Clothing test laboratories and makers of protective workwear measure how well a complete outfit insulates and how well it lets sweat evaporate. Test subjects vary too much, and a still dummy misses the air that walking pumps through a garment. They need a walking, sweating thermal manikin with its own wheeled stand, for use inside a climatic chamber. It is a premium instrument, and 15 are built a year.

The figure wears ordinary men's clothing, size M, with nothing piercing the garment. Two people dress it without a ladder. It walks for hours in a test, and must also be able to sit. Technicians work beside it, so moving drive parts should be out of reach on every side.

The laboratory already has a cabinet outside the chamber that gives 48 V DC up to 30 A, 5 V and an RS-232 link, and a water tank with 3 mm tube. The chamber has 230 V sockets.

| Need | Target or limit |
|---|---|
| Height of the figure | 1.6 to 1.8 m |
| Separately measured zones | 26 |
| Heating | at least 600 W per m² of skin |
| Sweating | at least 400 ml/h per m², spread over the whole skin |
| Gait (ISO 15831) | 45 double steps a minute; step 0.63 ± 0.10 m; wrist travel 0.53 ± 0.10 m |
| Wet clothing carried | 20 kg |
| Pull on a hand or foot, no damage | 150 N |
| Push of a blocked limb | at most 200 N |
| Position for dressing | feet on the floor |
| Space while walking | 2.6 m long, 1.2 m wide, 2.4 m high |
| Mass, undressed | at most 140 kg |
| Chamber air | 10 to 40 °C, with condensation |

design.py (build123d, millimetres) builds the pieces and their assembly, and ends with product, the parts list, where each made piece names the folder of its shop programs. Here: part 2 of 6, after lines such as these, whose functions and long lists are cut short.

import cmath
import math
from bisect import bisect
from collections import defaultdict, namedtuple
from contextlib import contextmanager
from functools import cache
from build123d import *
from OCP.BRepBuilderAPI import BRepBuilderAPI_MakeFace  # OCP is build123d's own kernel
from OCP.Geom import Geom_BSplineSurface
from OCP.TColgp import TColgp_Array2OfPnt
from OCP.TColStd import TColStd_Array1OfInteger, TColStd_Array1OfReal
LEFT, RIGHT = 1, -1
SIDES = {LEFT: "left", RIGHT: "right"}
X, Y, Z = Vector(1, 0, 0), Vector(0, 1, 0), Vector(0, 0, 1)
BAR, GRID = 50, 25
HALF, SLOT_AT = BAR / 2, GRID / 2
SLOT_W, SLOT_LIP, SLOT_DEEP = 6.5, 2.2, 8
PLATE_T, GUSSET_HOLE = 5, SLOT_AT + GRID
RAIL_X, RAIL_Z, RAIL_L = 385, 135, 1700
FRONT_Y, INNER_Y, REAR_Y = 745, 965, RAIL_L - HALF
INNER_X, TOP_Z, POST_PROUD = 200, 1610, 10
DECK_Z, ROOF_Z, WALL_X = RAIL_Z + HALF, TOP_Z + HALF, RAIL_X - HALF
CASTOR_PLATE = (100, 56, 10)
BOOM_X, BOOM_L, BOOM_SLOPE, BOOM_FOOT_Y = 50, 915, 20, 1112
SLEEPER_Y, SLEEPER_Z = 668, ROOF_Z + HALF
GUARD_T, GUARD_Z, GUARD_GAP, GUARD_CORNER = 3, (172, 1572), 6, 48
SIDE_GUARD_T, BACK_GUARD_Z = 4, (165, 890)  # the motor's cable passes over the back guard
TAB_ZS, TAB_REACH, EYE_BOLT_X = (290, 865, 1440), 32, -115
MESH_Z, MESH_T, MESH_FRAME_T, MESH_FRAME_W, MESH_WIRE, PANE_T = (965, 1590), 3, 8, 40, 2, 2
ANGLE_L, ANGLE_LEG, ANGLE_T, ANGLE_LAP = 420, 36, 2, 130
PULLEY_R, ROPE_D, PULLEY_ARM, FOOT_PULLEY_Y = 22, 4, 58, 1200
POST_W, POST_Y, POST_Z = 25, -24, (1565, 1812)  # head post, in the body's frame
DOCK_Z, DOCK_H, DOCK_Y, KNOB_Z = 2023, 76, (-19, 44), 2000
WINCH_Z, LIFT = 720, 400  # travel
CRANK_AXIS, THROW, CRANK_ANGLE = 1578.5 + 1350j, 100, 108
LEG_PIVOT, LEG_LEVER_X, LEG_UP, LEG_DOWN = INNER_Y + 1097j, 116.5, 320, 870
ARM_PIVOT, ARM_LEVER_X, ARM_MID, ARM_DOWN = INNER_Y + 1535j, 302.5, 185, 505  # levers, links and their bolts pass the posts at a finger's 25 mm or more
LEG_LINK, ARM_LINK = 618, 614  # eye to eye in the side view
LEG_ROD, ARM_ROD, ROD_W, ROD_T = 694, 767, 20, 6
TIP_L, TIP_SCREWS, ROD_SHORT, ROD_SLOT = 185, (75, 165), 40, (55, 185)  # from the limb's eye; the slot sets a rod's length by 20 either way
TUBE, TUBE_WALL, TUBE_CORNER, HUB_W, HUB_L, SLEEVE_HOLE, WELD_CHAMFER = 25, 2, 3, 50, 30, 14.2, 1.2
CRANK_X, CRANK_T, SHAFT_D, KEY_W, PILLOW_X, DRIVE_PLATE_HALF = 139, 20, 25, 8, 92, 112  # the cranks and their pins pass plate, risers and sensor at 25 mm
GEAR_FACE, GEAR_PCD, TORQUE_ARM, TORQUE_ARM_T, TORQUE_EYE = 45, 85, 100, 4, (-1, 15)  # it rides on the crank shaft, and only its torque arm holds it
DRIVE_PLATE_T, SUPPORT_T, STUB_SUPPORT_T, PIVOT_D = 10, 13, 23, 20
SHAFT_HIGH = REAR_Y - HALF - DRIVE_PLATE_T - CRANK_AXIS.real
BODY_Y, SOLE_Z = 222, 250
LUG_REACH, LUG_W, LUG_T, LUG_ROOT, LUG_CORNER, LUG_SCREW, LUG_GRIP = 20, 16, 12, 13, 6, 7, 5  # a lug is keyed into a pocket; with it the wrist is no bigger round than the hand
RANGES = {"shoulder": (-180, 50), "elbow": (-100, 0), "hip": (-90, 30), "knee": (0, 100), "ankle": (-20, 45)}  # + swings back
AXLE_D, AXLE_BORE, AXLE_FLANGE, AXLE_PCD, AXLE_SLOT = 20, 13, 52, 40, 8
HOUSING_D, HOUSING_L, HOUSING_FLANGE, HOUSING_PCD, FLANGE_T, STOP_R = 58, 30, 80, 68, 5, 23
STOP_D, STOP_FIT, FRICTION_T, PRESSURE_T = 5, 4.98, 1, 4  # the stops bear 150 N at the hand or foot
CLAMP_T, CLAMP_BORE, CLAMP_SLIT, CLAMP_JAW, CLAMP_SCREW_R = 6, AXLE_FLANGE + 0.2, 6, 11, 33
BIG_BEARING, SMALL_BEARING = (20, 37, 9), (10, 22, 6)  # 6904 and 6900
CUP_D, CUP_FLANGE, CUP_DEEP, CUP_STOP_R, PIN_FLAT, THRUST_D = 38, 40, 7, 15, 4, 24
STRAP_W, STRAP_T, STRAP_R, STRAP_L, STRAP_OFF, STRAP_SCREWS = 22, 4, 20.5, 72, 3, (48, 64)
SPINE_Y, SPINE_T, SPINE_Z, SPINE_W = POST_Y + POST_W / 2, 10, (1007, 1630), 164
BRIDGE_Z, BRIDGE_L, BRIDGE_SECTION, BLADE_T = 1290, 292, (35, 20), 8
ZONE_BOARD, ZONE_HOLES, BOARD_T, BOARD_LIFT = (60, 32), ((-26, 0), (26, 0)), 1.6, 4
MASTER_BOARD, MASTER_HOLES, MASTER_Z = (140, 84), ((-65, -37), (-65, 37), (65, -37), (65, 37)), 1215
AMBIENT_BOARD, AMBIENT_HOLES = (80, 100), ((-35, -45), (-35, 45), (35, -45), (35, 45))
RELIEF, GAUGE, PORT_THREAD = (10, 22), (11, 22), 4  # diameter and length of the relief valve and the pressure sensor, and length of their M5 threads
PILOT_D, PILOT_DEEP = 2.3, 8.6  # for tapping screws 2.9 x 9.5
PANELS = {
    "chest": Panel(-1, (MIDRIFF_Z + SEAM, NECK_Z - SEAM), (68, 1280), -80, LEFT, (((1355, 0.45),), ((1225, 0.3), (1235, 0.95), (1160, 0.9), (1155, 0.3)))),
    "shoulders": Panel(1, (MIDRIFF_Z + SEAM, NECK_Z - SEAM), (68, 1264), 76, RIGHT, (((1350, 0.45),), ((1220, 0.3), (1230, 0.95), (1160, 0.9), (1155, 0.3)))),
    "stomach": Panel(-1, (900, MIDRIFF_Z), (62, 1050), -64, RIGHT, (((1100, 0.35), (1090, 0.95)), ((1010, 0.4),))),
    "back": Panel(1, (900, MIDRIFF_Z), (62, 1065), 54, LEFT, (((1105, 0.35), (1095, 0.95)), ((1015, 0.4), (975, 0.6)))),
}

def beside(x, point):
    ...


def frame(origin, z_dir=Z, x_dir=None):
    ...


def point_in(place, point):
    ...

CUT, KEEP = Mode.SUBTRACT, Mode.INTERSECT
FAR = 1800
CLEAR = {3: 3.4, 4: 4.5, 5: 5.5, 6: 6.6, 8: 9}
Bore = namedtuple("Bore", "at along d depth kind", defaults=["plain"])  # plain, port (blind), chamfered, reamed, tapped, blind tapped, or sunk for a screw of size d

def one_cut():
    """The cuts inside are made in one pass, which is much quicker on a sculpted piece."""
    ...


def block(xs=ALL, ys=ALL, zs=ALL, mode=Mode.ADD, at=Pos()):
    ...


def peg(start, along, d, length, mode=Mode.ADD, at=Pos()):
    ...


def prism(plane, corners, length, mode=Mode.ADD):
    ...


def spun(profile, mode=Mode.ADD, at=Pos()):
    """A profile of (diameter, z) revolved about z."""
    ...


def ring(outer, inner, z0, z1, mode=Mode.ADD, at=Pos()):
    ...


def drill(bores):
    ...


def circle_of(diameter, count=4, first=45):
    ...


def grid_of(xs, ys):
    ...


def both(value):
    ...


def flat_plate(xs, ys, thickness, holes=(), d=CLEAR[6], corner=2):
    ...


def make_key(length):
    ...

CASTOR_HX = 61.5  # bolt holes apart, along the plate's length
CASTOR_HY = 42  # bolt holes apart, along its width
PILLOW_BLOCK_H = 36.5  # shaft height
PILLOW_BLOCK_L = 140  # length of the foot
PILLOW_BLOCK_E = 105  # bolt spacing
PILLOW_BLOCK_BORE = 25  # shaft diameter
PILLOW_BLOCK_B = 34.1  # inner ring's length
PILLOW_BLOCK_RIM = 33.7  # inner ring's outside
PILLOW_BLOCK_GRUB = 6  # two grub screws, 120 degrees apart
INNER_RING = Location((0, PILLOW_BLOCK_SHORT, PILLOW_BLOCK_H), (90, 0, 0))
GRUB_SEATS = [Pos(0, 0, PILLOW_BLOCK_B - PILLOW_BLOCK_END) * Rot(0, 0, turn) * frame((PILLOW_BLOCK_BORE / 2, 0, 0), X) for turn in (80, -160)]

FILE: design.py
@cache
def make_pillow_block_inner_ring():
    with BuildPart() as ring:
        peg((0, 0, 0), Z, PILLOW_BLOCK_RIM, PILLOW_BLOCK_B, at=INNER_RING)
        chamfer(ring.edges().filter_by(GeomType.CIRCLE), 0.6)
        peg((0, 0, 0), Z, PILLOW_BLOCK_BORE, PILLOW_BLOCK_B, CUT, INNER_RING)
        for seat in GRUB_SEATS:
            peg((0, 0, -1), Z, PILLOW_BLOCK_GRUB, 8, CUT, INNER_RING * seat)
    return ring.part


HAND_WINCH_ROPE = ROPE_D  # wire rope diameter, bought apart
HAND_WINCH_T = 3  # frame thickness
HAND_WINCH_WIDE = 80  # drum with 14 mm of room for its rope clamp, between the side plates
HAND_WINCH_CORE = 36  # drum core diameter
HAND_WINCH_FLANGE = 86  # drum flange diameter
HAND_WINCH_AXIS_Z = 51.0  # drum's axis over the base
HAND_WINCH_PX = 35.2  # crank shaft from the drum's axis, along x
HAND_WINCH_PZ = 93.2  # crank shaft over the base
HAND_WINCH_GEAR = 41.2  # gear wheel's radius
HAND_WINCH_CRANK = 150  # crank radius
HAND_WINCH_WHEEL = 47  # ratchet wheel diameter
HAND_WINCH_HUB = 26  # frame to crank: ratchet, or ratchet and brake discs
HAND_WINCH_BASE = 122  # length of the base along x
HAND_WINCH_HX = 102  # bolt holes, apart along x
HAND_WINCH_HY = 56  # bolt holes, apart along y
HAND_WINCH_HOLE = 9  # bolt hole


@cache
def make_hand_winch_frame():
    side = HAND_WINCH_WIDE / 2 + 1  # inner face of a side plate
    with BuildPart() as frame:
        with Locations((0, 0, HAND_WINCH_T / 2)):
            Box(HAND_WINCH_BASE, 2 * side + 2 * HAND_WINCH_T, HAND_WINCH_T)
        with GridLocations(HAND_WINCH_HX, HAND_WINCH_HY, 2, 2):
            Hole(HAND_WINCH_HOLE / 2)
        for y in (-side, side + HAND_WINCH_T):
            with BuildSketch(Plane.XZ.offset(-y)):
                with Locations((0, 8)):
                    Rectangle(HAND_WINCH_BASE, 16)
                with Locations((0, HAND_WINCH_AXIS_Z)):
                    Circle(0.3 * HAND_WINCH_FLANGE)
                with Locations((HAND_WINCH_PX, HAND_WINCH_PZ)):
                    Circle(18)
                make_hull()
                with Locations((0, HAND_WINCH_AXIS_Z), (HAND_WINCH_PX, HAND_WINCH_PZ)):
                    Circle(8.2, mode=Mode.SUBTRACT)  # bearings of the drum and of the crank
                with Locations((0, HAND_WINCH_AXIS_Z - math.hypot((HAND_WINCH_CORE + HAND_WINCH_ROPE) / 2 + 1, HAND_WINCH_ROPE + 9))):
                    Circle(HAND_WINCH_ROPE / 2 + 7.5, mode=Mode.SUBTRACT)  # way to the rope clamp's screws
            extrude(amount=HAND_WINCH_T)
        away = (HAND_WINCH_WHEEL / 2 + 7) / math.hypot(HAND_WINCH_PX, HAND_WINCH_PZ - HAND_WINCH_AXIS_Z)
        px, pz = HAND_WINCH_PX * (1 - away), HAND_WINCH_PZ - (HAND_WINCH_PZ - HAND_WINCH_AXIS_Z) * away
        with Locations(Location((px, side + HAND_WINCH_T + 4.5, pz), (90, 0, 0))):
            Cylinder(6, 9)  # pivot of the pawl, which is drawn lifted
        with Locations(Location((px, side + HAND_WINCH_T + 5, pz), (0, 40, 0))):
            with Locations((12, 0, 0)):
                Box(24, 6, 6)
    return frame.part


@cache
def make_hand_winch_drum():
    face, out = HAND_WINCH_WIDE / 2 - 14, (HAND_WINCH_CORE + HAND_WINCH_ROPE) / 2 + 1  # outside of the flange with the rope clamp; the rope's place on it
    with BuildPart() as drum:
        with Locations(Location((0, 0, HAND_WINCH_AXIS_Z), (90, 0, 0))):
            Cylinder(8, HAND_WINCH_WIDE + 2 * HAND_WINCH_T + 8)
        with Locations(Location((0, -7, HAND_WINCH_AXIS_Z), (90, 0, 0))):
            Cylinder(HAND_WINCH_CORE / 2, HAND_WINCH_WIDE - 14)
        with Locations(Location((0, face - 1.5, HAND_WINCH_AXIS_Z), (90, 0, 0)), Location((0, 1.5 - HAND_WINCH_WIDE / 2, HAND_WINCH_AXIS_Z), (90, 0, 0))):
            Cylinder(HAND_WINCH_FLANGE / 2, 3)
        with Locations((out, face + HAND_WINCH_ROPE / 2 + 1, HAND_WINCH_AXIS_Z + HAND_WINCH_ROPE + 9)):
            Box(HAND_WINCH_ROPE + 14, HAND_WINCH_ROPE + 2, 12)  # clamp on the rope's end
        with Locations((out, face + HAND_WINCH_ROPE / 2, HAND_WINCH_AXIS_Z + HAND_WINCH_ROPE + 9)):
            Cylinder(HAND_WINCH_ROPE / 2, 12, mode=Mode.SUBTRACT)
        with Locations(*[Location((out + s * (HAND_WINCH_ROPE / 2 + 3.5), face + HAND_WINCH_ROPE + 3, HAND_WINCH_AXIS_Z + HAND_WINCH_ROPE + 9), (90, 0, 0)) for s in (-1, 1)]):
            Cylinder(3, 2.5)  # its screws
        with Locations(Location((out, face, HAND_WINCH_AXIS_Z), (90, 0, 0))):
            Cylinder(HAND_WINCH_ROPE / 2 + 0.8, 8, mode=Mode.SUBTRACT)  # the rope's end comes out here
        with Locations(Location((0, -HAND_WINCH_WIDE / 2 - HAND_WINCH_T - 8, HAND_WINCH_AXIS_Z), (90, 0, 0))):
            Cylinder(HAND_WINCH_GEAR, 10)  # gear wheel, teeth left out
    return drum.part


@cache
def make_hand_winch_crank():
    face = HAND_WINCH_WIDE / 2 + 1 + HAND_WINCH_T
    with BuildPart() as crank:
        with Locations(Location((HAND_WINCH_PX + HAND_WINCH_CRANK, face + HAND_WINCH_HUB + 63, HAND_WINCH_PZ), (90, 0, 0))):
            Cylinder(14, 110)
        fillet(crank.edges().group_by(Axis.Y)[-1], 5)
        with Locations(Location((HAND_WINCH_PX, (HAND_WINCH_HUB - 13) / 2, HAND_WINCH_PZ), (90, 0, 0))):
            Cylinder(8, 2 * face + HAND_WINCH_HUB + 13)
        peg((HAND_WINCH_PX, -face - 2, HAND_WINCH_PZ), -Y, 27, 10)  # pinion
        with BuildSketch(Plane.XZ.offset(-face - 8)):
            with Locations((HAND_WINCH_PX, HAND_WINCH_PZ)):
                Circle(HAND_WINCH_WHEEL / 2 - 4)
                with PolarLocations(HAND_WINCH_WHEEL / 2 - 4, 12):
                    RegularPolygon(4, 3)  # ratchet teeth
        extrude(amount=6)
        with Locations(Location((HAND_WINCH_PX, face + (HAND_WINCH_HUB + 2) / 2, HAND_WINCH_PZ), (90, 0, 0))):
            Cylinder(0.36 * HAND_WINCH_WHEEL, HAND_WINCH_HUB - 2)  # hub, or brake discs
        with BuildSketch(Plane.XZ.offset(-face - HAND_WINCH_HUB - 8)):
            with Locations((HAND_WINCH_PX + HAND_WINCH_CRANK / 2, HAND_WINCH_PZ)):
                SlotCenterToCenter(HAND_WINCH_CRANK, 28)
        extrude(amount=8)
    return crank.part


@cache
def make_hand_winch_cover():
    face = -HAND_WINCH_WIDE / 2 - 1 - HAND_WINCH_T
    with BuildPart() as cover:
        for grow, deep, mode in ((5, 18, Mode.ADD), (3, 16, Mode.SUBTRACT)):
            with BuildSketch(Plane.XZ.offset(-face)):
                with Locations((0, HAND_WINCH_AXIS_Z)):
                    Circle(HAND_WINCH_GEAR + grow)
                with Locations((HAND_WINCH_PX, HAND_WINCH_PZ)):
                    Circle(12 + grow)
                make_hull()
            extrude(amount=deep, mode=mode)
    return cover.part


ROD_END_D = 10  # bore in the ball (H7)
ROD_END_TH = 10  # thread
ROD_END_B = 14  # ball width
ROD_END_C = 10.5  # eye width
ROD_END_HEAD = 26  # eye diameter
ROD_END_BALL = 19.05  # ball diameter
ROD_END_H = 43  # ball's centre to the end of the shank
ROD_END_TL = 20  # thread length
ROD_END_NECK = 15  # shank diameter
ROD_END_AF = 17  # hexagon across flats
ROD_END_HEX = 6.5  # hexagon length


@cache
def make_rod_end_body():
    with BuildPart() as body:
        with Locations(Location((0, 0, 0), (90, 0, 0))):
            Cylinder(ROD_END_HEAD / 2, ROD_END_C)
        fillet(body.edges().filter_by(GeomType.CIRCLE), ROD_END_C * 0.15)
        with Locations((0, 0, -ROD_END_H)):
            Cylinder(ROD_END_NECK / 2, ROD_END_H - ROD_END_BALL / 4 - ROD_END_HEAD / 4, align=(Align.CENTER, Align.CENTER, Align.MIN))
        with BuildSketch(Plane.XY.offset(-ROD_END_H)):
            RegularPolygon(ROD_END_AF / 2, 6, major_radius=False)
        extrude(amount=ROD_END_HEX)
        with Locations((0, 0, -ROD_END_H)):
            Cylinder(ROD_END_TH / 2, ROD_END_TL, align=(Align.CENTER, Align.CENTER, Align.MIN), mode=Mode.SUBTRACT)  # tapped
        with Locations(Location((0, ROD_END_C / 2, 0), (90, 0, 0)), Location((0, -ROD_END_C / 2, 0), (90, 0, 0))):
            Cylinder(ROD_END_BALL * 0.35 + ROD_END_HEAD * 0.15, ROD_END_C * 0.1, mode=Mode.SUBTRACT)  # the race lies a little below the eye's faces
        Sphere(ROD_END_BALL / 2 + 0.03, mode=Mode.SUBTRACT)
    return body.part


@cache
def make_rod_end_ball():
    with BuildPart() as ball:
        Sphere(ROD_END_BALL / 2)
        Box(ROD_END_BALL, ROD_END_B, ROD_END_BALL, mode=Mode.INTERSECT)
        with Locations(Location((0, 0, 0), (90, 0, 0))):
            Cylinder(ROD_END_D / 2, ROD_END_B, mode=Mode.SUBTRACT)
    return ball.part


IEC_MOTOR_P = 105  # flange diameter
IEC_MOTOR_LA = 11  # flange thickness
IEC_MOTOR_BOLTS = 85  # bolt circle M, four holes at 45 degrees
IEC_MOTOR_HOLE = 6  # thread of the holes in B14, clear hole in B5
IEC_MOTOR_N = 70  # spigot diameter j6
IEC_MOTOR_T = 2.5  # spigot height
IEC_MOTOR_NECK = 105  # diameter behind the flange
IEC_MOTOR_D = 14  # shaft diameter
IEC_MOTOR_E = 30  # shaft length from the flange's face
IEC_MOTOR_F = 5  # key width
IEC_MOTOR_GA = 16  # shaft's underside to the key's top
IEC_MOTOR_KEY = 20  # key length
IEC_MOTOR_TAP = 5  # centre thread in the shaft's end
IEC_MOTOR_AC = 138  # housing diameter over the fins
IEC_MOTOR_LB = 213  # length behind the flange's face
IEC_MOTOR_AD = 112  # axis to the top of the terminal box
IEC_MOTOR_BOX = 94  # terminal box width and length


@cache
def make_iec_motor_housing():
    front, back = -0.19 * IEC_MOTOR_AC - IEC_MOTOR_LA, -IEC_MOTOR_LB + 0.4 * IEC_MOTOR_AC  # the finned part
    with BuildPart() as housing:
        with BuildSketch(Plane.XY.offset(front)):
            Circle(IEC_MOTOR_AC * 0.44)
            with PolarLocations(IEC_MOTOR_AC * 0.45, 36):
                Rectangle(IEC_MOTOR_AC * 0.1, IEC_MOTOR_AC * 0.018)
            Circle(IEC_MOTOR_AC / 2, mode=Mode.INTERSECT)
        extrude(amount=back - front)
        with Locations((0, 0, front)):
            Cylinder(IEC_MOTOR_AC * 0.48, IEC_MOTOR_AC * 0.12, align=(Align.CENTER, Align.CENTER, Align.MAX))  # front shield
            Cylinder(IEC_MOTOR_NECK / 2, -front, align=(Align.CENTER, Align.CENTER, Align.MIN))
        with Locations((0, 0, -IEC_MOTOR_LA / 2)):
            Cylinder(IEC_MOTOR_P / 2, IEC_MOTOR_LA)
        with Locations((0, 0, IEC_MOTOR_T / 2)):
            Cylinder(IEC_MOTOR_N / 2, IEC_MOTOR_T)
        with PolarLocations(IEC_MOTOR_BOLTS / 2, 4, 45):
            Cylinder(IEC_MOTOR_HOLE / 2, 2 * IEC_MOTOR_LA, mode=Mode.SUBTRACT)
        with Locations((0, IEC_MOTOR_AD - 1, front - IEC_MOTOR_BOX * 0.62)):
            Box(IEC_MOTOR_BOX, IEC_MOTOR_AD - IEC_MOTOR_AC * 0.4, IEC_MOTOR_BOX, align=(Align.CENTER, Align.MAX, Align.CENTER))  # terminal box
        with Locations((0, IEC_MOTOR_AD - 4, front - IEC_MOTOR_BOX * 0.62)):
            Box(IEC_MOTOR_BOX + 4, 8, IEC_MOTOR_BOX + 4)  # its lid
            with GridLocations(IEC_MOTOR_BOX - 10, 0.1, 2, 1):
                with Locations((0, 4, IEC_MOTOR_BOX / 2 - 5), (0, 4, 5 - IEC_MOTOR_BOX / 2)):
                    Box(6, 2, 6, mode=Mode.SUBTRACT)  # screws, sunk
        with Locations(Location((-IEC_MOTOR_BOX / 2, (IEC_MOTOR_AD + IEC_MOTOR_AC / 2) / 2 - 4, front - IEC_MOTOR_BOX * 0.62), (0, 90, 0))):
            Cylinder(IEC_MOTOR_AD * 0.08, 6)  # cable entry, plugged
        Cylinder(IEC_MOTOR_D / 2 + 0.1, 3 * IEC_MOTOR_LB, mode=Mode.SUBTRACT)
    return housing.part


@cache
def make_iec_motor_cowl():
    with BuildPart() as cowl:
        with Locations((0, 0, -IEC_MOTOR_LB)):
            Cylinder(IEC_MOTOR_AC / 2, IEC_MOTOR_AC * 0.4, align=(Align.CENTER, Align.CENTER, Align.MIN))
        fillet(cowl.edges().group_by(Axis.Z)[0], IEC_MOTOR_AC * 0.05)
        with Locations((0, 0, 3 - IEC_MOTOR_LB)):
            Cylinder(IEC_MOTOR_AC * 0.47, IEC_MOTOR_AC, align=(Align.CENTER, Align.CENTER, Align.MIN), mode=Mode.SUBTRACT)
        with BuildSketch(Plane.XY.offset(-IEC_MOTOR_LB)):
            for k in (0.36, 0.3, 0.24, 0.18, 0.12):
                Circle(IEC_MOTOR_AC * (k + 0.018))
                Circle(IEC_MOTOR_AC * (k - 0.018), mode=Mode.SUBTRACT)
            with PolarLocations(0, 3):
                Rectangle(IEC_MOTOR_AC, IEC_MOTOR_AC * 0.04, mode=Mode.SUBTRACT)  # spokes
        extrude(amount=4, mode=Mode.SUBTRACT)  # air grille
    return cowl.part


@cache
def make_iec_motor_shaft():
    with BuildPart() as shaft:
        with Locations((0, 0, IEC_MOTOR_E)):
            Cylinder(IEC_MOTOR_D / 2, IEC_MOTOR_E + IEC_MOTOR_LB - 0.1 * IEC_MOTOR_AC, align=(Align.CENTER, Align.CENTER, Align.MAX))
        chamfer(shaft.edges().group_by(Axis.Z)[-1], IEC_MOTOR_D * 0.05)
        with Locations((0, IEC_MOTOR_GA - IEC_MOTOR_D / 2, IEC_MOTOR_E / 2)):
            Box(IEC_MOTOR_F, IEC_MOTOR_D / 2, IEC_MOTOR_KEY, align=(Align.CENTER, Align.MAX, Align.CENTER))  # key
        with Locations((0, 0, IEC_MOTOR_E)):
            Cylinder(IEC_MOTOR_TAP / 2, 4 * IEC_MOTOR_TAP, mode=Mode.SUBTRACT)
        with Locations((0, 0, -IEC_MOTOR_LB + 0.2 * IEC_MOTOR_AC)):
            Cylinder(IEC_MOTOR_AC * 0.1, IEC_MOTOR_AC * 0.16)  # fan
            with PolarLocations(IEC_MOTOR_AC * 0.22, 7):
                Box(IEC_MOTOR_AC * 0.28, 3, IEC_MOTOR_AC * 0.16)
    return shaft.part


# Stand
CORE_HOLE, KEYWAY_TOP, PLUG_L, KNOB_L = 5.2, SHAFT_D / 2 + 3.3, 56, 25
STANDOFFS = {"Standoff": 8, "Long standoff": 30}
REDUCER_FEET = grid_of(both(35), both(40))
INVERTER, CONTACTOR, RESERVOIR, PUMP = (68, 110, 85), (45, 58, 50), (84, 110, 44), (40, 44, 30)  # width, length, height
MOTOR_BOX, SENSOR_BOX, BOX_WALL, BOX_LID_T = (200, 250, 105), (130, 170, 60), 4, 6
BOOM_WAY, BOOM_UP = (beside(0, cmath.rect(1, math.radians(turn - BOOM_SLOPE))) for turn in (180, 90))
BAR_LENGTHS = {"Rail": RAIL_L, "Front post": ROOF_Z + POST_PROUD - DECK_Z, "Rear post": ROOF_Z - DECK_Z, "Inner post": TOP_Z - HALF - DECK_Z, "Top rail": REAR_Y - FRONT_Y - BAR,
               "Crossbar": 2 * WALL_X, "Sleeper": RAIL_L - SLEEPER_Y, "Boom": BOOM_L, "Strut": (BOOM_FOOT_Y - SLEEPER_Y - HALF) * math.tan(math.radians(BOOM_SLOPE))}


def on_boom(along, up=0.0, x=0.0):
    return Vector(x, BOOM_FOOT_Y, SLEEPER_Z + HALF) + BOOM_WAY * along + BOOM_UP * (HALF + up)


def side_view(point):
    return (point.Y, point.Z)


def bar_section():
    """The outline of the slotted profile, and its cross-shaped void."""
    flank = [(SLOT_W / 2, 0), (SLOT_W / 2, SLOT_LIP), (7, SLOT_LIP), (7, 3.8), (2.8, SLOT_DEEP)]
    slot = flank + [(-x, depth) for x, depth in flank[::-1]]
    face = [(HALF - 1.5, HALF), *((middle + x, HALF - depth) for middle in (SLOT_AT, -SLOT_AT) for x, depth in slot), (1.5 - HALF, HALF)]
    arm = [(8, 8), (8, 15.2), (3.2, 20), (3.2, HALF - SLOT_LIP), (-3.2, HALF - SLOT_LIP), (-3.2, 20), (-8, 15.2)]
    return [[((c := complex(*corner) * 1j**k).real, c.imag) for k in range(4) for corner in quarter] for quarter in (face, arm)]


@cache
def make_bar(name):
    outline, void = bar_section()
    length = BAR_LENGTHS[name]
    with BuildPart() as bar:
        with BuildSketch():
            Polygon(*outline, align=None)
            Polygon(*void, align=None, mode=CUT)
            with GridLocations(GRID, GRID, 2, 2):
                Circle(CORE_HOLE / 2, mode=CUT)
        extrude(amount=length + HALF * (name == "Strut"))
        if name == "Strut":
            split(bisect_by=Plane((0, 0, length), z_dir=BOOM_UP), keep=Keep.BOTTOM)
    return bar.part


def plate_holes(rows):
    return grid_of(both(SLOT_AT), [SLOT_AT + GRID * row for row in range(rows)])


@cache
def make_joining_plate(rows):
    with BuildPart() as plate:
        flat_plate(both(HALF), (0, GRID * rows), PLATE_T, plate_holes(rows))
    return plate.part


STRUT_TOP = (BOOM_FOOT_Y - SLEEPER_Y - HALF) / math.cos(math.radians(BOOM_SLOPE))
STRUT_YS = [SLEEPER_Y + SLOT_AT, SLEEPER_Y + SLOT_AT + GRID]
STRUT_HOLES = [*grid_of(STRUT_YS, [SLEEPER_Z + SLOT_AT + GRID * row for row in range(-1, 6)]), side_view(on_boom(STRUT_TOP - 6, -SLOT_AT)), side_view(on_boom(STRUT_TOP + 22, SLOT_AT))]
HEEL_HOLES = [*((BOOM_FOOT_Y - back, SLEEPER_Z + SLOT_AT) for back in (15, 40)), *(side_view(on_boom(along, -SLOT_AT)) for along in (20, 47))]
CHEEK_HOLES = [side_view(on_boom(BOOM_L - back, up)) for back, up in grid_of((25, 55, 85, 115), both(SLOT_AT))]
HANG_Y = BODY_Y + POST_Y
TIP_PULLEY = (HANG_Y + PULLEY_R, DOCK_Z + 69)
DOCK_BOLTS = grid_of((24, 36), both(28))


@cache
def make_strut_plate():
    with BuildPart() as plate:
        flat_plate((SLEEPER_Y, SLEEPER_Y + BAR), (ROOF_Z, STRUT_HOLES[-1][1] + 12), PLATE_T, STRUT_HOLES)
    return plate.part


@cache
def make_heel_plate():
    with BuildPart() as plate:
        flat_plate((BOOM_FOOT_Y - 55, BOOM_FOOT_Y), (SLEEPER_Z, SLEEPER_Z + 66), PLATE_T, HEEL_HOLES)
    return plate.part


@cache
def make_dock_cheek():
    (y, z), front, low = TIP_PULLEY, HANG_Y + DOCK_Y[0], DOCK_Z - DOCK_H / 2
    corners = [side_view(on_boom(BOOM_L - 135, HALF)), side_view(on_boom(BOOM_L + 18, HALF)), (y + 20, z + 20), (y - 16, z + 20), (y - 16, z - 22), (front, low + DOCK_H), (front, low),
               (y + 30, low), side_view(on_boom(BOOM_L - 10, -HALF)), side_view(on_boom(BOOM_L - 135, -HALF))]
    with BuildPart() as cheek:
        with BuildSketch() as outline:
            Polygon(*corners, align=None)
            fillet(outline.vertices(), 6)
            with Locations(*CHEEK_HOLES, *((HANG_Y + a, DOCK_Z + b) for a, b in DOCK_BOLTS)):
                Circle(CLEAR[6] / 2, mode=CUT)
            with Locations(TIP_PULLEY, (HANG_Y, KNOB_Z)):
                Circle(8.4 / 2, mode=CUT)
        extrude(amount=PLATE_T)
    return cheek.part


DOCK_HALF = BOOM_X - HALF - PLATE_T
DOCK_BORES = [*(Bore((-DOCK_HALF, y, z), (1, 0, 0), 6, 2 * DOCK_HALF, "tapped") for y, z in DOCK_BOLTS), Bore((-DOCK_HALF, 0, KNOB_Z - DOCK_Z), (1, 0, 0), 8.4, DOCK_HALF - POST_W / 2)]
# The post shows between two lips. These and the back wall take the body's pitch as a couple, 3.5 kN with 150 N at a foot; the knob only locks the height
DOCK_SOCKET, DOCK_WINDOW, DOCK_GROOVE = POST_W + 0.1, 19, (10, 6.5)  # the groove passes the rope pin's head


@cache
def make_dock():
    with BuildPart() as dock:
        block(both(DOCK_HALF), DOCK_Y, both(DOCK_H / 2))
        block(both(DOCK_SOCKET / 2), both(DOCK_SOCKET / 2), mode=CUT)
        block(both(DOCK_WINDOW / 2), (-FAR, 0), mode=CUT)
        block(both(DOCK_GROOVE[0] / 2), (0, DOCK_SOCKET / 2 + DOCK_GROOVE[1]), mode=CUT)
        drill(DOCK_BORES)
    return dock.part


PULLEY_CHEEK_HOLES = [(-SLOT_AT, -SLOT_AT), (SLOT_AT, SLOT_AT)]


@cache
def make_pulley_cheek():
    with BuildPart() as cheek:
        flat_plate((-HALF, PULLEY_ARM + 15), both(HALF - 1), PLATE_T, PULLEY_CHEEK_HOLES, corner=6)
        peg((PULLEY_ARM, 0, 0), Z, 8.4, PLATE_T, CUT)
    return cheek.part


PULLEY_D, PULLEY_L, PULLEY_BORE, PULLEY_GROOVE = 50, 2 * DOCK_HALF - 0.6, 8.2, 5


@cache
def make_pulley():
    with BuildPart() as pulley:
        ring(PULLEY_D, PULLEY_BORE, *both(PULLEY_L / 2))
        ring(PULLEY_D + 2, 2 * PULLEY_R - ROPE_D, *both(PULLEY_GROOVE / 2), CUT)
    return pulley.part


def downward(points, top, d, kind="plain"):
    return [Bore((x, y, top), (0, 0, -1), d, top, kind) for x, y in points]


CASTOR_FEET, CASTOR_SCREWS = grid_of(both(CASTOR_HX / 2), both(CASTOR_HY / 2)), [(-14, -SLOT_AT), (14, SLOT_AT)]
CASTOR_BORES = downward(CASTOR_FEET, CASTOR_PLATE[2], 6, "tapped") + downward(CASTOR_SCREWS, CASTOR_PLATE[2], 6, "sunk")
WINCH_FEET, WINCH_SCREWS = grid_of(both(HAND_WINCH_HX / 2), both(HAND_WINCH_HY / 2)), grid_of(both(GRID), both(SLOT_AT))
WINCH_BORES = downward(WINCH_FEET, DRIVE_PLATE_T, 8, "tapped") + downward(WINCH_SCREWS, DRIVE_PLATE_T, 6, "sunk")
DRIVE_SCREWS, PILLOW_FEET = grid_of(both(SLOT_AT), (-80, 100)), grid_of(both(PILLOW_X), both(PILLOW_BLOCK_E / 2))
SENSOR_AT, SENSOR_SCREWS, SENSOR_HIGH, BRACKET = (DRIVE_PLATE_HALF - 8, THROW), (14, 30), 26, (40, 4, 30)  # bracket: leg, wall, length
ANCHOR, ANCHOR_SCREWS = (25, 30, 75), both(8)
ANCHOR_X = -GEAR_FACE - TORQUE_EYE[1] - ANCHOR[0] / 2
ANCHOR_BORES = [Bore((ANCHOR[0] / 2, 0, SHAFT_HIGH), (-1, 0, 0), 10, ANCHOR[0], "tapped"), *(Bore((0, y, 0), (0, 0, 1), 6, 14, "blind tapped") for y in ANCHOR_SCREWS)]
DRIVE_BORES = [*downward(DRIVE_SCREWS, DRIVE_PLATE_T, 6, "sunk"), *downward([(ANCHOR_X, TORQUE_ARM + y) for y in ANCHOR_SCREWS], DRIVE_PLATE_T, CLEAR[6]), *downward(PILLOW_FEET, DRIVE_PLATE_T, 10, "tapped"),
               *downward([(SENSOR_AT[0] - x, SENSOR_AT[1]) for x in SENSOR_SCREWS], DRIVE_PLATE_T, 5, "tapped")]


@cache
def make_castor_plate():
    with BuildPart() as plate:
        flat_plate(both(CASTOR_PLATE[0] / 2), both(CASTOR_PLATE[1] / 2), CASTOR_PLATE[2])
        drill(CASTOR_BORES)
    return plate.part


@cache
def make_winch_plate():
    with BuildPart() as plate:
        flat_plate(both(65), both(44), DRIVE_PLATE_T, corner=5)
        drill(WINCH_BORES)
    return plate.part


@cache
def make_drive_plate():
    with BuildPart() as plate:
        flat_plate(both(DRIVE_PLATE_HALF), (-95, 120), DRIVE_PLATE_T, corner=5)
        drill(DRIVE_BORES)
    return plate.part


@cache
def make_torque_anchor():
    with BuildPart() as anchor:
        block(both(ANCHOR[0] / 2), both(ANCHOR[1] / 2), (0, ANCHOR[2]))
        drill(ANCHOR_BORES)
    return anchor.part


RISER = (PILLOW_BLOCK_L, 40, SHAFT_HIGH - PILLOW_BLOCK_H)
RISER_BORES = downward([(x, 0) for x in both(PILLOW_BLOCK_E / 2)], RISER[2], 11)
BRACKET_BORES = [*(Bore((x, BRACKET[1], 0), (0, -1, 0), CLEAR[5], BRACKET[1]) for x in SENSOR_SCREWS), Bore((0, SENSOR_HIGH, 0), (1, 0, 0), 12.2, BRACKET[1])]


@cache
def make_bearing_riser():
    with BuildPart() as riser:
        block(both(RISER[0] / 2), both(RISER[1] / 2), (0, RISER[2]))
        drill(RISER_BORES)
    return riser.part


@cache
def make_sensor_bracket():
    leg, wall, length = BRACKET
    with BuildPart() as bracket:
        prism(Plane.XY.offset(-length / 2), [(0, 0), (leg, 0), (leg, wall), (wall, wall), (wall, leg), (0, leg)], length)
        drill(BRACKET_BORES)
    return bracket.part


GUARD_YS = (FRONT_Y + HALF + GUARD_GAP, REAR_Y - HALF - GUARD_GAP)
GUARD_HOLES = grid_of((FRONT_Y + SLOT_AT + TAB_REACH, REAR_Y - SLOT_AT - TAB_REACH), TAB_ZS)


@cache
def make_side_guard():
    with BuildPart() as guard:
        with BuildSketch() as outline:
            with Locations((sum(GUARD_YS) / 2, sum(GUARD_Z) / 2)):
                Rectangle(GUARD_YS[1] - GUARD_YS[0], GUARD_Z[1] - GUARD_Z[0])
            chamfer(outline.vertices(), GUARD_CORNER)
            with Locations(*GUARD_HOLES):
                Circle(CLEAR[6] / 2, mode=CUT)
        extrude(amount=SIDE_GUARD_T)
    return guard.part


@cache
def make_guard_tab():
    with BuildPart() as tab:
        flat_plate((-11, TAB_REACH + 12), both(20), GUARD_T, [(0, 0), (TAB_REACH, 0)], corner=10)
    return tab.part


MESH_HALF = RAIL_X + HALF
MESH_SCREWS = grid_of(both(RAIL_X + SLOT_AT), [MESH_Z[0] + SLOT_AT + GRID * row for row in (1, 12, 23)])


@cache
def make_mesh_frame():
    with BuildPart() as border:
        flat_plate(both(MESH_HALF), MESH_Z, MESH_FRAME_T, corner=5)
        with BuildSketch():
            with Locations((0, sum(MESH_Z) / 2 + MESH_FRAME_W / 2 - 4)):
                RectangleRounded(2 * (MESH_HALF - MESH_FRAME_W), MESH_Z[1] - MESH_Z[0] - MESH_FRAME_W - 16, 8)
        extrude(amount=MESH_FRAME_T, mode=CUT)
        drill(downward(MESH_SCREWS, MESH_FRAME_T, 7.2))
    return border.part


@cache
def make_finger_pane():
    with BuildPart() as pane:  # the cranks pass close behind the mesh, which a finger would go through
        flat_plate(both(MESH_HALF), MESH_Z, PANE_T, MESH_SCREWS, 8, corner=5)
    return pane.part


@cache
def make_mesh():
    pitch = (RAIL_X + SLOT_AT) / 16
    rim = Wire.make_rect(2 * MESH_HALF, MESH_Z[1] - MESH_Z[0] + MESH_WIRE, Plane((0, sum(MESH_Z) / 2, 0)))
    gaps = [Wire.make_rect(pitch - MESH_WIRE, GRID - MESH_WIRE, Plane((pitch * k, z + SLOT_AT, 0))) for k, z in grid_of(range(-16, 17), range(*MESH_Z, GRID))]
    with BuildPart() as mesh:
        add(Solid.extrude(Face(rim, gaps), Z * MESH_T), clean=False)
    return mesh.part


BACK_GUARD_SCREWS = grid_of(both(RAIL_X + SLOT_AT), (185, 530, 870))
CRANK_POCKET = ((56, 225), (490, 880), 116)  # width, height and depth of the room in which the winch's handle turns, with a hand on it


@cache
def make_back_guard():
    with BuildPart() as guard:
        flat_plate(both(MESH_HALF), BACK_GUARD_Z, GUARD_T, BACK_GUARD_SCREWS, corner=5)
        block(both(47), (WINCH_Z - 68, WINCH_Z + 68), mode=CUT)  # window for the winch's plate
        (x0, x1), (z0, z1), deep = CRANK_POCKET
        block((x0 - GUARD_T, x1 + GUARD_T), (z0 - GUARD_T, z1 + GUARD_T), (-deep - GUARD_T, 1))  # glued up from sheet
        block((x0, x1), (z0, z1), (-deep, FAR), CUT)
    return guard.part


ANGLE_SLOTS, ANGLE_SLOT, ANGLE_GAUGE = [30 + 60 * k for k in range(7)], (32, 7), (15.5, 20)


@cache
def make_probe_angle():
    with BuildPart() as angle:
        with BuildSketch() as section:
            Polygon((0, 0), (ANGLE_LEG, 0), (ANGLE_LEG, ANGLE_T), (ANGLE_T, ANGLE_T), (ANGLE_T, ANGLE_LEG), (0, ANGLE_LEG), align=None)
            for corner, radius in (((0, 0), 2 * ANGLE_T), ((ANGLE_T, ANGLE_T), ANGLE_T)):
                fillet(section.vertices().sort_by_distance(corner)[0], radius)
        extrude(amount=ANGLE_L)
        for plane, gauge in zip((Plane.XZ, Plane.YZ), ANGLE_GAUGE):
            with BuildSketch(plane):
                with Locations(*((gauge, z) for z in ANGLE_SLOTS)):
                    SlotOverall(*ANGLE_SLOT, rotation=90)
            extrude(amount=ANGLE_T, both=True, mode=CUT)
    return angle.part


# Control boxes. Each opening: its wall's outward direction, its place along that wall, its diameter.
MOTOR_BOX_PORTS = {"stop": (-X, -85, 22.4), "start": (-X, 85, 22.4), "motor": (-Y, 55, 16.4), "sensor": (Y, 65, 12.4), "control": (Y, 35, 12.4)}
SENSOR_BOX_PORTS = {**{f"probe {k + 1}": (Y, 25 * k - 37.5, 12.4) for k in range(4)}, "body": (-Y, -20, 12.4), "enclosure": (-Y, 20, 12.4)}
INLET_PORT, INVERTER_AT, CONTACTOR_AT, EARTH_AT = (-Y, -15, 0), (55, 0), (-25, 0), (SLOT_AT, -98)
UNIT_SEAT, AMBIENT_SEAT, EARTH_PILLAR_L = 9, 11, 12
VENT_W, VENT_YS, VENT_Z = 3, range(56, 105, 8), (25, 90)


def box_port(size, port):
    out, along, _ = port
    return frame(Vector(out.X * size[0] / 2, out.Y * size[1] / 2, 0.6 * size[2]) + (Y if out.X else X) * along, out, Y if out.X else X)


def box_corners(size):
    return grid_of(both(size[0] / 2 - 8), both(size[1] / 2 - 8))


def box_feet(size):
    return [(-SLOT_AT, 16 - size[1] / 2), (SLOT_AT, size[1] / 2 - 16)]

def open_box(size, ports):
    width, length, height = size
    flat_plate(both(width / 2), both(length / 2), height, box_feet(size), corner=8)
    block(both(width / 2 - BOX_WALL), both(length / 2 - 15), (PLATE_T, FAR), CUT)
    block(both(width / 2 - 15), both(length / 2 - BOX_WALL), (PLATE_T, FAR), CUT)
    for x, y in box_corners(size):
        insert_hole((x, y, height), -Z)
    for port in ports.values():
        peg((0, 0, 0), -Z, port[2], BOX_WALL, CUT, box_port(size, port))


@cache
def make_motor_box():
    with BuildPart() as box:
        open_box(MOTOR_BOX, MOTOR_BOX_PORTS)
        inlet = box_port(MOTOR_BOX, INLET_PORT)
        block(both(13.8), both(15.8), both(BOX_WALL), CUT, inlet)
        for x in both(18):
            peg((x, 0, -1), -Z, 7, PILOT_DEEP, at=inlet)
            peg((x, 0, 0), -Z, PILOT_D, PILOT_DEEP + 1, CUT, inlet)
        for (x, y), unit in ((INVERTER_AT, INVERTER), (CONTACTOR_AT, CONTACTOR)):
            for end in both(unit[1] / 2 + 5.5):
                block((x - unit[0] / 2, x + unit[0] / 2), (y + end - 4.5, y + end + 4.5), (1, UNIT_SEAT))
                peg((x, y + end, 0), Z, PILOT_D, UNIT_SEAT, CUT)
        peg((*EARTH_AT, 0), Z, 15, PLATE_T, CUT)
        for end, y in grid_of(SIDES, VENT_YS):  # air comes in low and leaves high, with the inverter's 25 W
            block((MOTOR_BOX[0] / 2 - BOX_WALL, FAR), (end * y - VENT_W / 2, end * y + VENT_W / 2), VENT_Z, CUT)
    return box.part


@cache
def make_sensor_box():
    with BuildPart() as box:
        open_box(SENSOR_BOX, SENSOR_BOX_PORTS)
        for x, y in AMBIENT_HOLES:
            peg((x, y, 1), Z, 7, AMBIENT_SEAT - 1)
            peg((x, y, AMBIENT_SEAT), -Z, PILOT_D, PILOT_DEEP, CUT)
    return box.part


def lid_bores(size):
    return downward(box_corners(size), BOX_LID_T, 4, "sunk")


@cache
def make_box_lid(size):
    with BuildPart() as lid:
        flat_plate(both(size[0] / 2), both(size[1] / 2), BOX_LID_T, corner=8)
        drill(lid_bores(size))
    return lid.part


# Walking mechanism
SHAFT_HALF, KEYS = CRANK_X + CRANK_T + 2, ((0, 50), (-CRANK_X - CRANK_T / 2, 18), (CRANK_X + CRANK_T / 2, 18))  # DIN 6885 keys: middle, length
LEG_LINK_X, ARM_LINK_X = LEG_LEVER_X + TUBE / 2 + 1 + ROD_END_B / 2, ARM_LEVER_X - TUBE / 2 - 1 - ROD_END_B / 2
CRANK_HUB, CRANK_PIN_D, CRANK_PIN_FIT = 26, 16, 16.03  # the pin is pressed in from behind, H7/s6, and a nut clamps both rod ends against its shoulder
# The links splay from the short crank pin to their levers, within the rod ends' 13 degrees. Each: x at the crank, x at the lever
LINK_XS = {"leg": (CRANK_X + 36, LEG_LINK_X), "arm": (CRANK_X + 58, ARM_LINK_X)}
CRANK_PIN_SHOULDER, CRANK_PIN_THREAD_TO = LINK_XS["leg"][0] - ROD_END_B / 2 - CRANK_X, LINK_XS["arm"][0] + ROD_END_B / 2 - 3 - CRANK_X
CRANK_PIN_L = CRANK_PIN_THREAD_TO + 16
LINK_LENGTHS = {f"{limb.title()} link": round(math.hypot(span, LINK_XS[limb][1] - LINK_XS[limb][0])) for limb, span in (("leg", LEG_LINK), ("arm", ARM_LINK))}
CRANK_BORES = [*downward([(0, 0)], CRANK_T, SHAFT_D, "reamed"), *downward([(THROW, 0)], CRANK_T, CRANK_PIN_D, "reamed"), Bore((0, -CRANK_HUB, CRANK_T / 2), (0, 1, 0), 6, CRANK_HUB - 11, "tapped")]
# Lengths of tube: outside, inside, length
SPACERS = {"Crank sleeve": (16, 10.4, LINK_XS["arm"][0] - LINK_XS["leg"][0] - ROD_END_B),
           "Leg lever spacer": (25, 21, INNER_X - HALF - SUPPORT_T - LEG_LEVER_X - HUB_L / 2),
           "Bearing spacer": (36, 32, HOUSING_L - 3 - 2 * BIG_BEARING[2]), "Crush sleeve": (14, 10.2, TUBE)}
# Lever tubes: where they end and where their holes lie, from the pivot. A leg lever's tip passes 28 mm over the bottom crossbar
LEVER_TUBES = {"Leg lever": (LEG_DOWN + 35, [(LEG_DOWN + step, 8.1) for step in (16, 0, -35, -70)]), "Leg lever horn": (LEG_UP + 24, [(LEG_UP, SLEEVE_HOLE)]),
               "Arm lever": (ARM_DOWN + 50, [(ARM_MID, SLEEVE_HOLE), *((ARM_DOWN - 35 * k, 8.1) for k in (-1, 0, 1, 2))])}


@cache
def make_crank_shaft():
    with BuildPart() as shaft:
        spun([(0, -SHAFT_HALF), (SHAFT_D - 1.6, -SHAFT_HALF), (SHAFT_D, 0.8 - SHAFT_HALF), (SHAFT_D, SHAFT_HALF - 0.8), (SHAFT_D - 1.6, SHAFT_HALF), (0, SHAFT_HALF)])
        for middle, length in KEYS:
            add(key_seat(middle) * make_key(length), mode=CUT)
    return shaft.part


def key_seat(middle):
    return frame((0, SHAFT_D / 2 - 4, middle), Y, X)


@cache
def make_crank():
    with BuildPart() as crank:
        with BuildSketch() as outline:
            Polygon((-CRANK_HUB, -CRANK_HUB), (CRANK_HUB, -CRANK_HUB), (THROW + 15, -15), (THROW + 15, 15), (CRANK_HUB, CRANK_HUB), (-CRANK_HUB, CRANK_HUB), align=None)
            fillet(outline.vertices(), 12)
        extrude(amount=CRANK_T)
        drill(CRANK_BORES)
        block(both(KEY_W / 2), (0, KEYWAY_TOP), mode=CUT)
    return crank.part


@cache
def make_spacer(name):
    outer, inner, length = SPACERS[name]
    with BuildPart() as spacer:
        ring(outer, inner, 0, length)
    return spacer.part


def lever_bores(name):
    holes = LEVER_TUBES[name][1]
    return [*(Bore((TUBE / 2, 0, z), (-1, 0, 0), d, TUBE) for z, d in holes if d != SLEEVE_HOLE),
            *(Bore((side * TUBE / 2, 0, z), (-side, 0, 0), d, TUBE_WALL, "chamfered") for side, (z, d) in grid_of(SIDES, holes) if d == SLEEVE_HOLE)]


@cache
def make_lever_tube(name):
    with BuildPart() as tube:
        with BuildSketch(Plane.XY.offset(HUB_W / 2)):
            RectangleRounded(TUBE, TUBE, TUBE_CORNER)
            RectangleRounded(TUBE - 2 * TUBE_WALL, TUBE - 2 * TUBE_WALL, TUBE_CORNER - TUBE_WALL, mode=CUT)
        extrude(amount=LEVER_TUBES[name][0] - HUB_W / 2)
        drill(lever_bores(name))
    return tube.part


LIP_BORE = 32
BIG_SEAT_D = BIG_BEARING[1] - 0.02  # 37 N7
BIG_SEAT = [(BIG_SEAT_D + 1, 0), (BIG_SEAT_D, -0.5), (BIG_SEAT_D, 3 - HOUSING_L), (LIP_BORE, 3 - HOUSING_L), (LIP_BORE, -HOUSING_L)]


@cache
def make_lever_hub():
    with BuildPart() as hub:
        block(both(HUB_W / 2), both(HUB_W / 2), (-HUB_L, 0))
        spun([(0, 0), *BIG_SEAT, (0, -HUB_L)], CUT)
    return hub.part


SUPPORT_L, SUPPORT_HOLES = 70, grid_of(both(GRID), both(SLOT_AT))
SUPPORT_BORES = [*downward(SUPPORT_HOLES, SUPPORT_T, CLEAR[6]), Bore((0, -HALF, SUPPORT_T / 2), (0, 1, 0), 6, HALF - 8, "tapped"), *downward([(0, 0)], SUPPORT_T, PIVOT_D, "reamed")]


@cache
def make_shaft_support():
    with BuildPart() as support:
        block(both(SUPPORT_L / 2), both(HALF), (0, SUPPORT_T))
        drill(SUPPORT_BORES)
    return support.part


STUB_SUPPORT_BORES = [*downward(SUPPORT_HOLES, STUB_SUPPORT_T, CLEAR[6]), *downward([(0, 0)], STUB_SUPPORT_T, 10, "tapped")]


@cache
def make_stub_support():
    with BuildPart() as support:
        block(both(SUPPORT_L / 2), both(HALF), (0, STUB_SUPPORT_T))
        drill(STUB_SUPPORT_BORES)
    return support.part


# Turned pieces: the outside and the bore as (diameter, z), each from the top down
PIVOT_FIT, PIVOT_HALF, TUBE_HALF = PIVOT_D - 0.02, INNER_X - HALF - 0.5, LEG_LEVER_X - HUB_L / 2 + 3
STUB_SHOULDER, STUB_WASHER = ARM_LEVER_X - HUB_L / 2 + 3 - INNER_X - HALF - STUB_SUPPORT_T, (25, 10.5, 0, 4)  # DIN 7349
STUB_L = STUB_SHOULDER + HUB_L - 3 + 0.2  # a bolt through the stub clamps its wide foot to the support, and leaves the bearings free
CUP_FLOOR, PIVOT_HEAD = 1.5 - SMALL_BEARING[2], -CUP_DEEP - FRICTION_T
TURNED = {
    "Crank pin": ([(8, CRANK_PIN_L), (ROD_END_D, CRANK_PIN_L - 1), (ROD_END_D, CRANK_PIN_SHOULDER), (CRANK_PIN_D - 2, CRANK_PIN_SHOULDER), (CRANK_PIN_FIT, CRANK_PIN_SHOULDER - 3), (CRANK_PIN_FIT, 0),
                   (CRANK_PIN_D + 3, 0), (CRANK_PIN_D + 3, -2)], []),
    "Lever shaft": ([(18, PIVOT_HALF), (PIVOT_D, PIVOT_HALF - 1), (PIVOT_D, 1 - PIVOT_HALF), (18, -PIVOT_HALF)], []),
    "Lever stub": ([(18, STUB_L), (PIVOT_FIT, STUB_L - 1), (PIVOT_FIT, STUB_SHOULDER), (25, STUB_SHOULDER), (25, STUB_SHOULDER - 6), (38, STUB_SHOULDER - 6), (38, 0)], [(10.5, STUB_L), (10.5, 0)]),
    "Distance tube": ([(25, TUBE_HALF), (25, TUBE_HALF - 6), (45, TUBE_HALF - 6), (45, 6 - TUBE_HALF), (25, 6 - TUBE_HALF), (25, -TUBE_HALF)], [(21, TUBE_HALF), (21, -TUBE_HALF)]),
    "Housing": ([(HOUSING_FLANGE - 1, 0), (HOUSING_FLANGE, -0.5), (HOUSING_FLANGE, -FLANGE_T), (HOUSING_D, -FLANGE_T), (HOUSING_D, 0.8 - HOUSING_L), (HOUSING_D - 1.6, -HOUSING_L)], BIG_SEAT),
    "Axle": ([(AXLE_FLANGE, 7), (AXLE_FLANGE, 2), (24, 2), (24, 0), (AXLE_D, 0), (AXLE_D, -44), (AXLE_D - 2, -45)], [(AXLE_BORE + 2, 7), (AXLE_BORE, 6), (AXLE_BORE, -45)]),
    "Bearing cup": ([(CUP_FLANGE, 2), (CUP_FLANGE, 0), (CUP_D, 0), (CUP_D, 0.5 - CUP_DEEP), (CUP_D - 1, -CUP_DEEP)],
                    [(SMALL_BEARING[1] + 0.8, 2), (SMALL_BEARING[1], 1.6), (SMALL_BEARING[1], CUP_FLOOR), (18, CUP_FLOOR), (18, -CUP_DEEP)]),  # 22 H7, open to the outside
    "Pivot": ([(9.2, 6.5), (SMALL_BEARING[0], 6.1), (SMALL_BEARING[0], PIVOT_HEAD), (THRUST_D, PIVOT_HEAD), (THRUST_D, PIVOT_HEAD - 2)], [(5, 6.5), (5, PIVOT_HEAD - 2)]),
}


def turned(name):
    outside, bore = TURNED[name]
    spun(outside + (bore[::-1] or [(0, outside[-1][1]), (0, outside[0][1])]))


@cache
def make_crank_pin():
    with BuildPart() as pin:
        turned("Crank pin")
    return pin.part


@cache
def make_lever_shaft():
    with BuildPart() as shaft:
        turned("Lever shaft")
    return shaft.part


@cache
def make_lever_stub():
    with BuildPart() as stub:
        turned("Lever stub")
    return stub.part


@cache
def make_distance_tube():
    with BuildPart() as tube:
        turned("Distance tube")
    return tube.part


LINK_SHORT, LINK_THREAD = ROD_END_H - 15, 30  # from the eye to the rod's end; thread at each end


@cache
def make_link(length):
    with BuildPart() as link:
        peg((0, 0, LINK_SHORT), Z, 10, length - 2 * LINK_SHORT)
    return link.part


ROD_BORES = downward([(0, 0)], ROD_T, 10, "reamed")  # 10 H7
TIP_BORES = ROD_BORES + downward([(along, 0) for along in TIP_SCREWS], ROD_T, 6, "tapped")


@cache
def make_push_rod(length):
    with BuildPart() as rod:
        with BuildSketch():
            with Locations(((length - ROD_SHORT) / 2, 0)):
                SlotCenterToCenter(length - ROD_SHORT, ROD_W)
            with Locations((length - sum(ROD_SLOT) / 2, 0)):
                SlotCenterToCenter(ROD_SLOT[1] - ROD_SLOT[0], CLEAR[6], mode=CUT)
        extrude(amount=ROD_T)
        drill(ROD_BORES)
    return rod.part


@cache
def make_rod_tip():
    with BuildPart() as tip:
        with BuildSketch():
            with Locations((TIP_L / 2, 0)):
                SlotCenterToCenter(TIP_L, ROD_W)
        extrude(amount=ROD_T)
        drill(TIP_BORES)
    return tip.part


# Joints of the body
CLAMP_FEET = [circle_of(HOUSING_PCD, 1, turn)[0] for turn in both(15)]
CLAMP_BORES = [*downward(CLAMP_FEET, CLAMP_T, 4, "sunk"), *(Bore((-CLAMP_SCREW_R, side * CLAMP_JAW, CLAMP_T / 2), (0, -side, 0), d, CLAMP_JAW - CLAMP_SLIT / 2, kind) for side, d, kind in ((1, CLEAR[3], "plain"), (-1, 3, "tapped")))]
HOUSING_BORES = [*(Bore((x, y, 0), (0, 0, -1), 4, FLANGE_T, "tapped") for x, y in CLAMP_FEET),
                 *(Bore((x, y, 0), (0, 0, -1), 4, FLANGE_T, "sunk") for x, y in circle_of(HOUSING_PCD)), Bore((STOP_R, 0, -HOUSING_L), (0, 0, 1), STOP_FIT, HOUSING_L, "reamed")]
AXLE_BORES = [*(Bore((x, y, 2), (0, 0, 1), 4, FLANGE_T, "sunk") for x, y in circle_of(AXLE_PCD, first=0)), *(Bore((x, y, 7), (0, 0, -1), 4, FLANGE_T, "tapped") for x, y in circle_of(AXLE_PCD))]
AXLE_SLOT_FROM, AXLE_THREAD_TO, PIN_FLAT_FROM = -29, -34, STRAP_OFF - 0.5
CUP_BORES = [Bore((CUP_STOP_R, 0, 2), (0, 0, -1), STOP_FIT, CUP_DEEP + 2, "reamed")]
STRAP_BORES = downward([(along, 0) for along in STRAP_SCREWS], STRAP_T, 4, "sunk")
LUG_BORES = downward([(LUG_REACH, 0)], LUG_T, 8.1) + downward([(-LUG_SCREW, 0)], LUG_T, 4, "tapped")


@cache
def make_housing():
    with BuildPart() as housing:
        turned("Housing")
        drill(HOUSING_BORES)
    return housing.part


@cache
def make_axle():
    with BuildPart() as axle:
        turned("Axle")
        block(ys=both(AXLE_SLOT / 2), zs=(-FAR, AXLE_SLOT_FROM), mode=CUT)  # keys the pressure plate
        drill(AXLE_BORES)
    return axle.part


@cache
def make_clamp_ring():
    with BuildPart() as clamp:
        ring(HOUSING_FLANGE, CLAMP_BORE, 0, CLAMP_T)
        block((-FAR, 0), both(CLAMP_SLIT / 2), mode=CUT)
        for side in SIDES:
            block((-FAR, 3.5 - CLAMP_SCREW_R), (side * CLAMP_JAW, side * FAR), mode=CUT)
        drill(CLAMP_BORES)
    return clamp.part


@cache
def make_friction_disc():
    with BuildPart() as disc:
        ring(HOUSING_D - 0.4, LIP_BORE, 0, FRICTION_T)
        peg((STOP_R, 0, 0), Z, STOP_D + 0.3, FRICTION_T, CUT)
    return disc.part


def keyed_disc(radius, shaft, keys, key_width, stop_r, first, last):
    """A round plate with keys that reach into its hole as far as these x, and an arc slot whose ends stop a pin at these angles."""
    play = math.degrees(0.2 / stop_r)
    with BuildSketch() as disc:
        Circle(radius)
        with BuildSketch(mode=CUT):
            Circle(shaft / 2 + 0.1)
            with Locations(*((x + math.copysign(shaft, x), 0) for x in keys)):
                Rectangle(2 * shaft, key_width, mode=CUT)
        SlotArc(Edge.make_circle(stop_r, start_angle=first + play, end_angle=last - play), STOP_D + 0.4, mode=CUT)
    return disc.sketch


@cache
def make_pressure_plate(joint):
    """Laid the other way up on the right side."""
    first, last = sorted(angle * (-1 if joint == "shoulder" else 1) for angle in RANGES[joint])
    with BuildPart() as plate:
        extrude(keyed_disc(HOUSING_D / 2 - 0.2, AXLE_D, both(AXLE_BORE / 2), AXLE_SLOT - 0.3, STOP_R, first, last), PRESSURE_T)
    return plate.part


@cache
def make_bearing_cup():
    with BuildPart() as cup:
        turned("Bearing cup")
        drill(CUP_BORES)
    return cup.part


@cache
def make_pivot():
    with BuildPart() as pivot:
        turned("Pivot")
        block((PIN_FLAT, FAR), zs=(PIN_FLAT_FROM, FAR), mode=CUT)  # keys it to the strap
    return pivot.part


@cache
def make_friction_washer():
    with BuildPart() as washer:
        ring(CUP_FLANGE, 10.3, 0, FRICTION_T)
        peg((CUP_STOP_R, 0, 0), Z, STOP_D + 0.3, FRICTION_T, CUT)
    return washer.part


@cache
def make_strap(joint):
    half = (RANGES[joint][1] - RANGES[joint][0]) / 2
    with BuildPart() as strap:
        extrude(keyed_disc(STRAP_R, SMALL_BEARING[0], [PIN_FLAT + 0.1], STRAP_W, CUP_STOP_R, 180 - half, 180 + half), STRAP_T)
        flat_plate((10, STRAP_L), both(STRAP_W / 2), STRAP_T, corner=3)
        drill(STRAP_BORES)
    return strap.part


@cache
def make_rod_lug():
    with BuildPart() as lug:
        flat_plate((-LUG_ROOT, LUG_REACH + LUG_W / 2), both(LUG_W / 2), LUG_T, corner=LUG_CORNER)
        drill(LUG_BORES)
    return lug.part


# Frame inside the body. The spine is drawn as seen from the front. Seats: face (-1 front), x, z, turn.
SPINE_BOARDS = {"chest": (-1, 0, 1335, 0), "shoulders": (1, 0, 1345, 0), "stomach": (-1, 0, 1095, 0), "back": (1, -42, 1105, 0), "head": (-1, 18, 1515, 90), "face": (-1, -18, 1515, -90)}
RESERVOIR_SEAT, PUMP_SEAT, MANIFOLD_SEAT, MASTER_SEAT = (1, 0, 1195, 90), (1, 40, 1108, 90), (1, 0, 1036, 0), (-1, 0, MASTER_Z, 0)
# A bar behind the spine carries the neck's bending from the head post down to the shoulder bridge: 60 MPa with 150 N at a foot
NECK_BAR_W, NECK_BAR_T, NECK_BOLTS = 30, 25, (1311, 1365, 1450)
NECK_BAR_Y, NECK_BAR_Z = (SPINE_Y + SPINE_T, SPINE_Y + SPINE_T + NECK_BAR_T), (BRIDGE_Z + BRIDGE_SECTION[1] / 2 + 0.5, SPINE_Z[1])
NECK_TIE_HOLES = grid_of(both(19), (1412, 1426))
POST_TIE_HOLES = (1697, 1707, 1717)  # for tying up cables
POST_BOLTS, BRIDGE_BOLTS, YOKE_BOLTS, BLADE_BOLTS = (1580, 1615), both(40), (-66, -22, 22, 66), (8, 24)
MANIFOLD, MANIFOLD_HOLES, MANIFOLD_PORTS, MANIFOLD_LINE = (100, 20, 20), [(-45, 5), (45, 5)], [9 * k - 31.5 for k in range(8)], -4
SUPPLY_HIGH, OUTLET_HIGH, VALVE_PORT_D, VALVE_SCREWS, VALVE_BASE_T = 6, 13, 2, [(-38.5, 0), (38.5, 0)], 4  # each valve joins the supply line to one outlet
SUPPLY_SEAT, RELIEF_SEAT = (frame((side * MANIFOLD[0] / 2, MANIFOLD_LINE, SUPPLY_HIGH), X * side) for side in (RIGHT, LEFT))
GAUGE_SEAT, OUTLET_SEATS = frame((-40, MANIFOLD_LINE, 0), -Z), [Pos(x, MANIFOLD_LINE, MANIFOLD[2]) for x in MANIFOLD_PORTS]
VALVE_SEAT = frame((0, MANIFOLD[1] / 2, (SUPPLY_HIGH + OUTLET_HIGH) / 2), Y, X)


def on_spine(face, x, z, turn):
    return frame((x, spine_face(face), z), Y * face, X * -face) * Rot(0, 0, turn)


def spine_face(face):
    return SPINE_Y + SPINE_T * (face > 0)


def unit_feet(unit):
    return [(0, y) for y in both(unit[1] / 2 + 5.5)]


def spine_bores():
    seats = [*((seat, ZONE_HOLES) for seat in SPINE_BOARDS.values()), (MASTER_SEAT, MASTER_HOLES), (RESERVOIR_SEAT, unit_feet(RESERVOIR)), (PUMP_SEAT, unit_feet(PUMP)), (MANIFOLD_SEAT, MANIFOLD_HOLES)]
    taps = {3: [(round((p := point_in(on_spine(*seat), hole)).X, 2), round(p.Z, 2)) for seat, holes in seats for hole in holes], 6: [(x, BRIDGE_Z) for x in BRIDGE_BOLTS],
            4: [(x, panel.pillar[1]) for panel in PANELS.values() for x in both(panel.pillar[0])]}
    gauge = (on_spine(*MANIFOLD_SEAT) * GAUGE_SEAT).position
    plain = downward([(0, z) for z in NECK_BOLTS + POST_BOLTS], SPINE_T, 8.4) + downward(NECK_TIE_HOLES, SPINE_T, 5) + downward([(gauge.X, gauge.Z)], SPINE_T, GAUGE[0] + 2)
    return plain + [bore for d, points in taps.items() for bore in downward(points, SPINE_T, d, "tapped")] + [Bore((x, SPINE_Z[0], SPINE_T / 2), (0, 1, 0), 5, 13, "blind tapped") for x in YOKE_BOLTS]


SPINE_WINDOWS = [(52, 1335, 36, 40), (-52, 1335, 36, 40), (52, 1148, 40, 28), (-52, 1148, 40, 28), (0, 1215, 96, 56)]  # x, z, width, height


@cache
def make_spine():
    half = [(SPINE_W / 2, SPINE_Z[0]), (SPINE_W / 2, 1368), (26, 1385), (26, SPINE_Z[1])]
    with BuildPart() as spine:
        with BuildSketch() as outline:
            Polygon(*half, *((-x, z) for x, z in half[::-1]), align=None)
            fillet(outline.vertices(), 6)
            for x, z, width, height in SPINE_WINDOWS:
                with Locations((x, z)):
                    RectangleRounded(width, height, 8, mode=CUT)
        extrude(amount=SPINE_T)
        with one_cut():
            drill(spine_bores())
    return spine.part


def neck_bar_bores():
    return [*(Bore((0, NECK_BAR_Y[0], z), (0, 1, 0), 8, NECK_BAR_T, "tapped") for z in NECK_BOLTS + POST_BOLTS), *(Bore((0, NECK_BAR_Y[1], z), (0, -1, 0), 4, 10, "blind tapped") for z in HEAD_SCREW_ZS)]
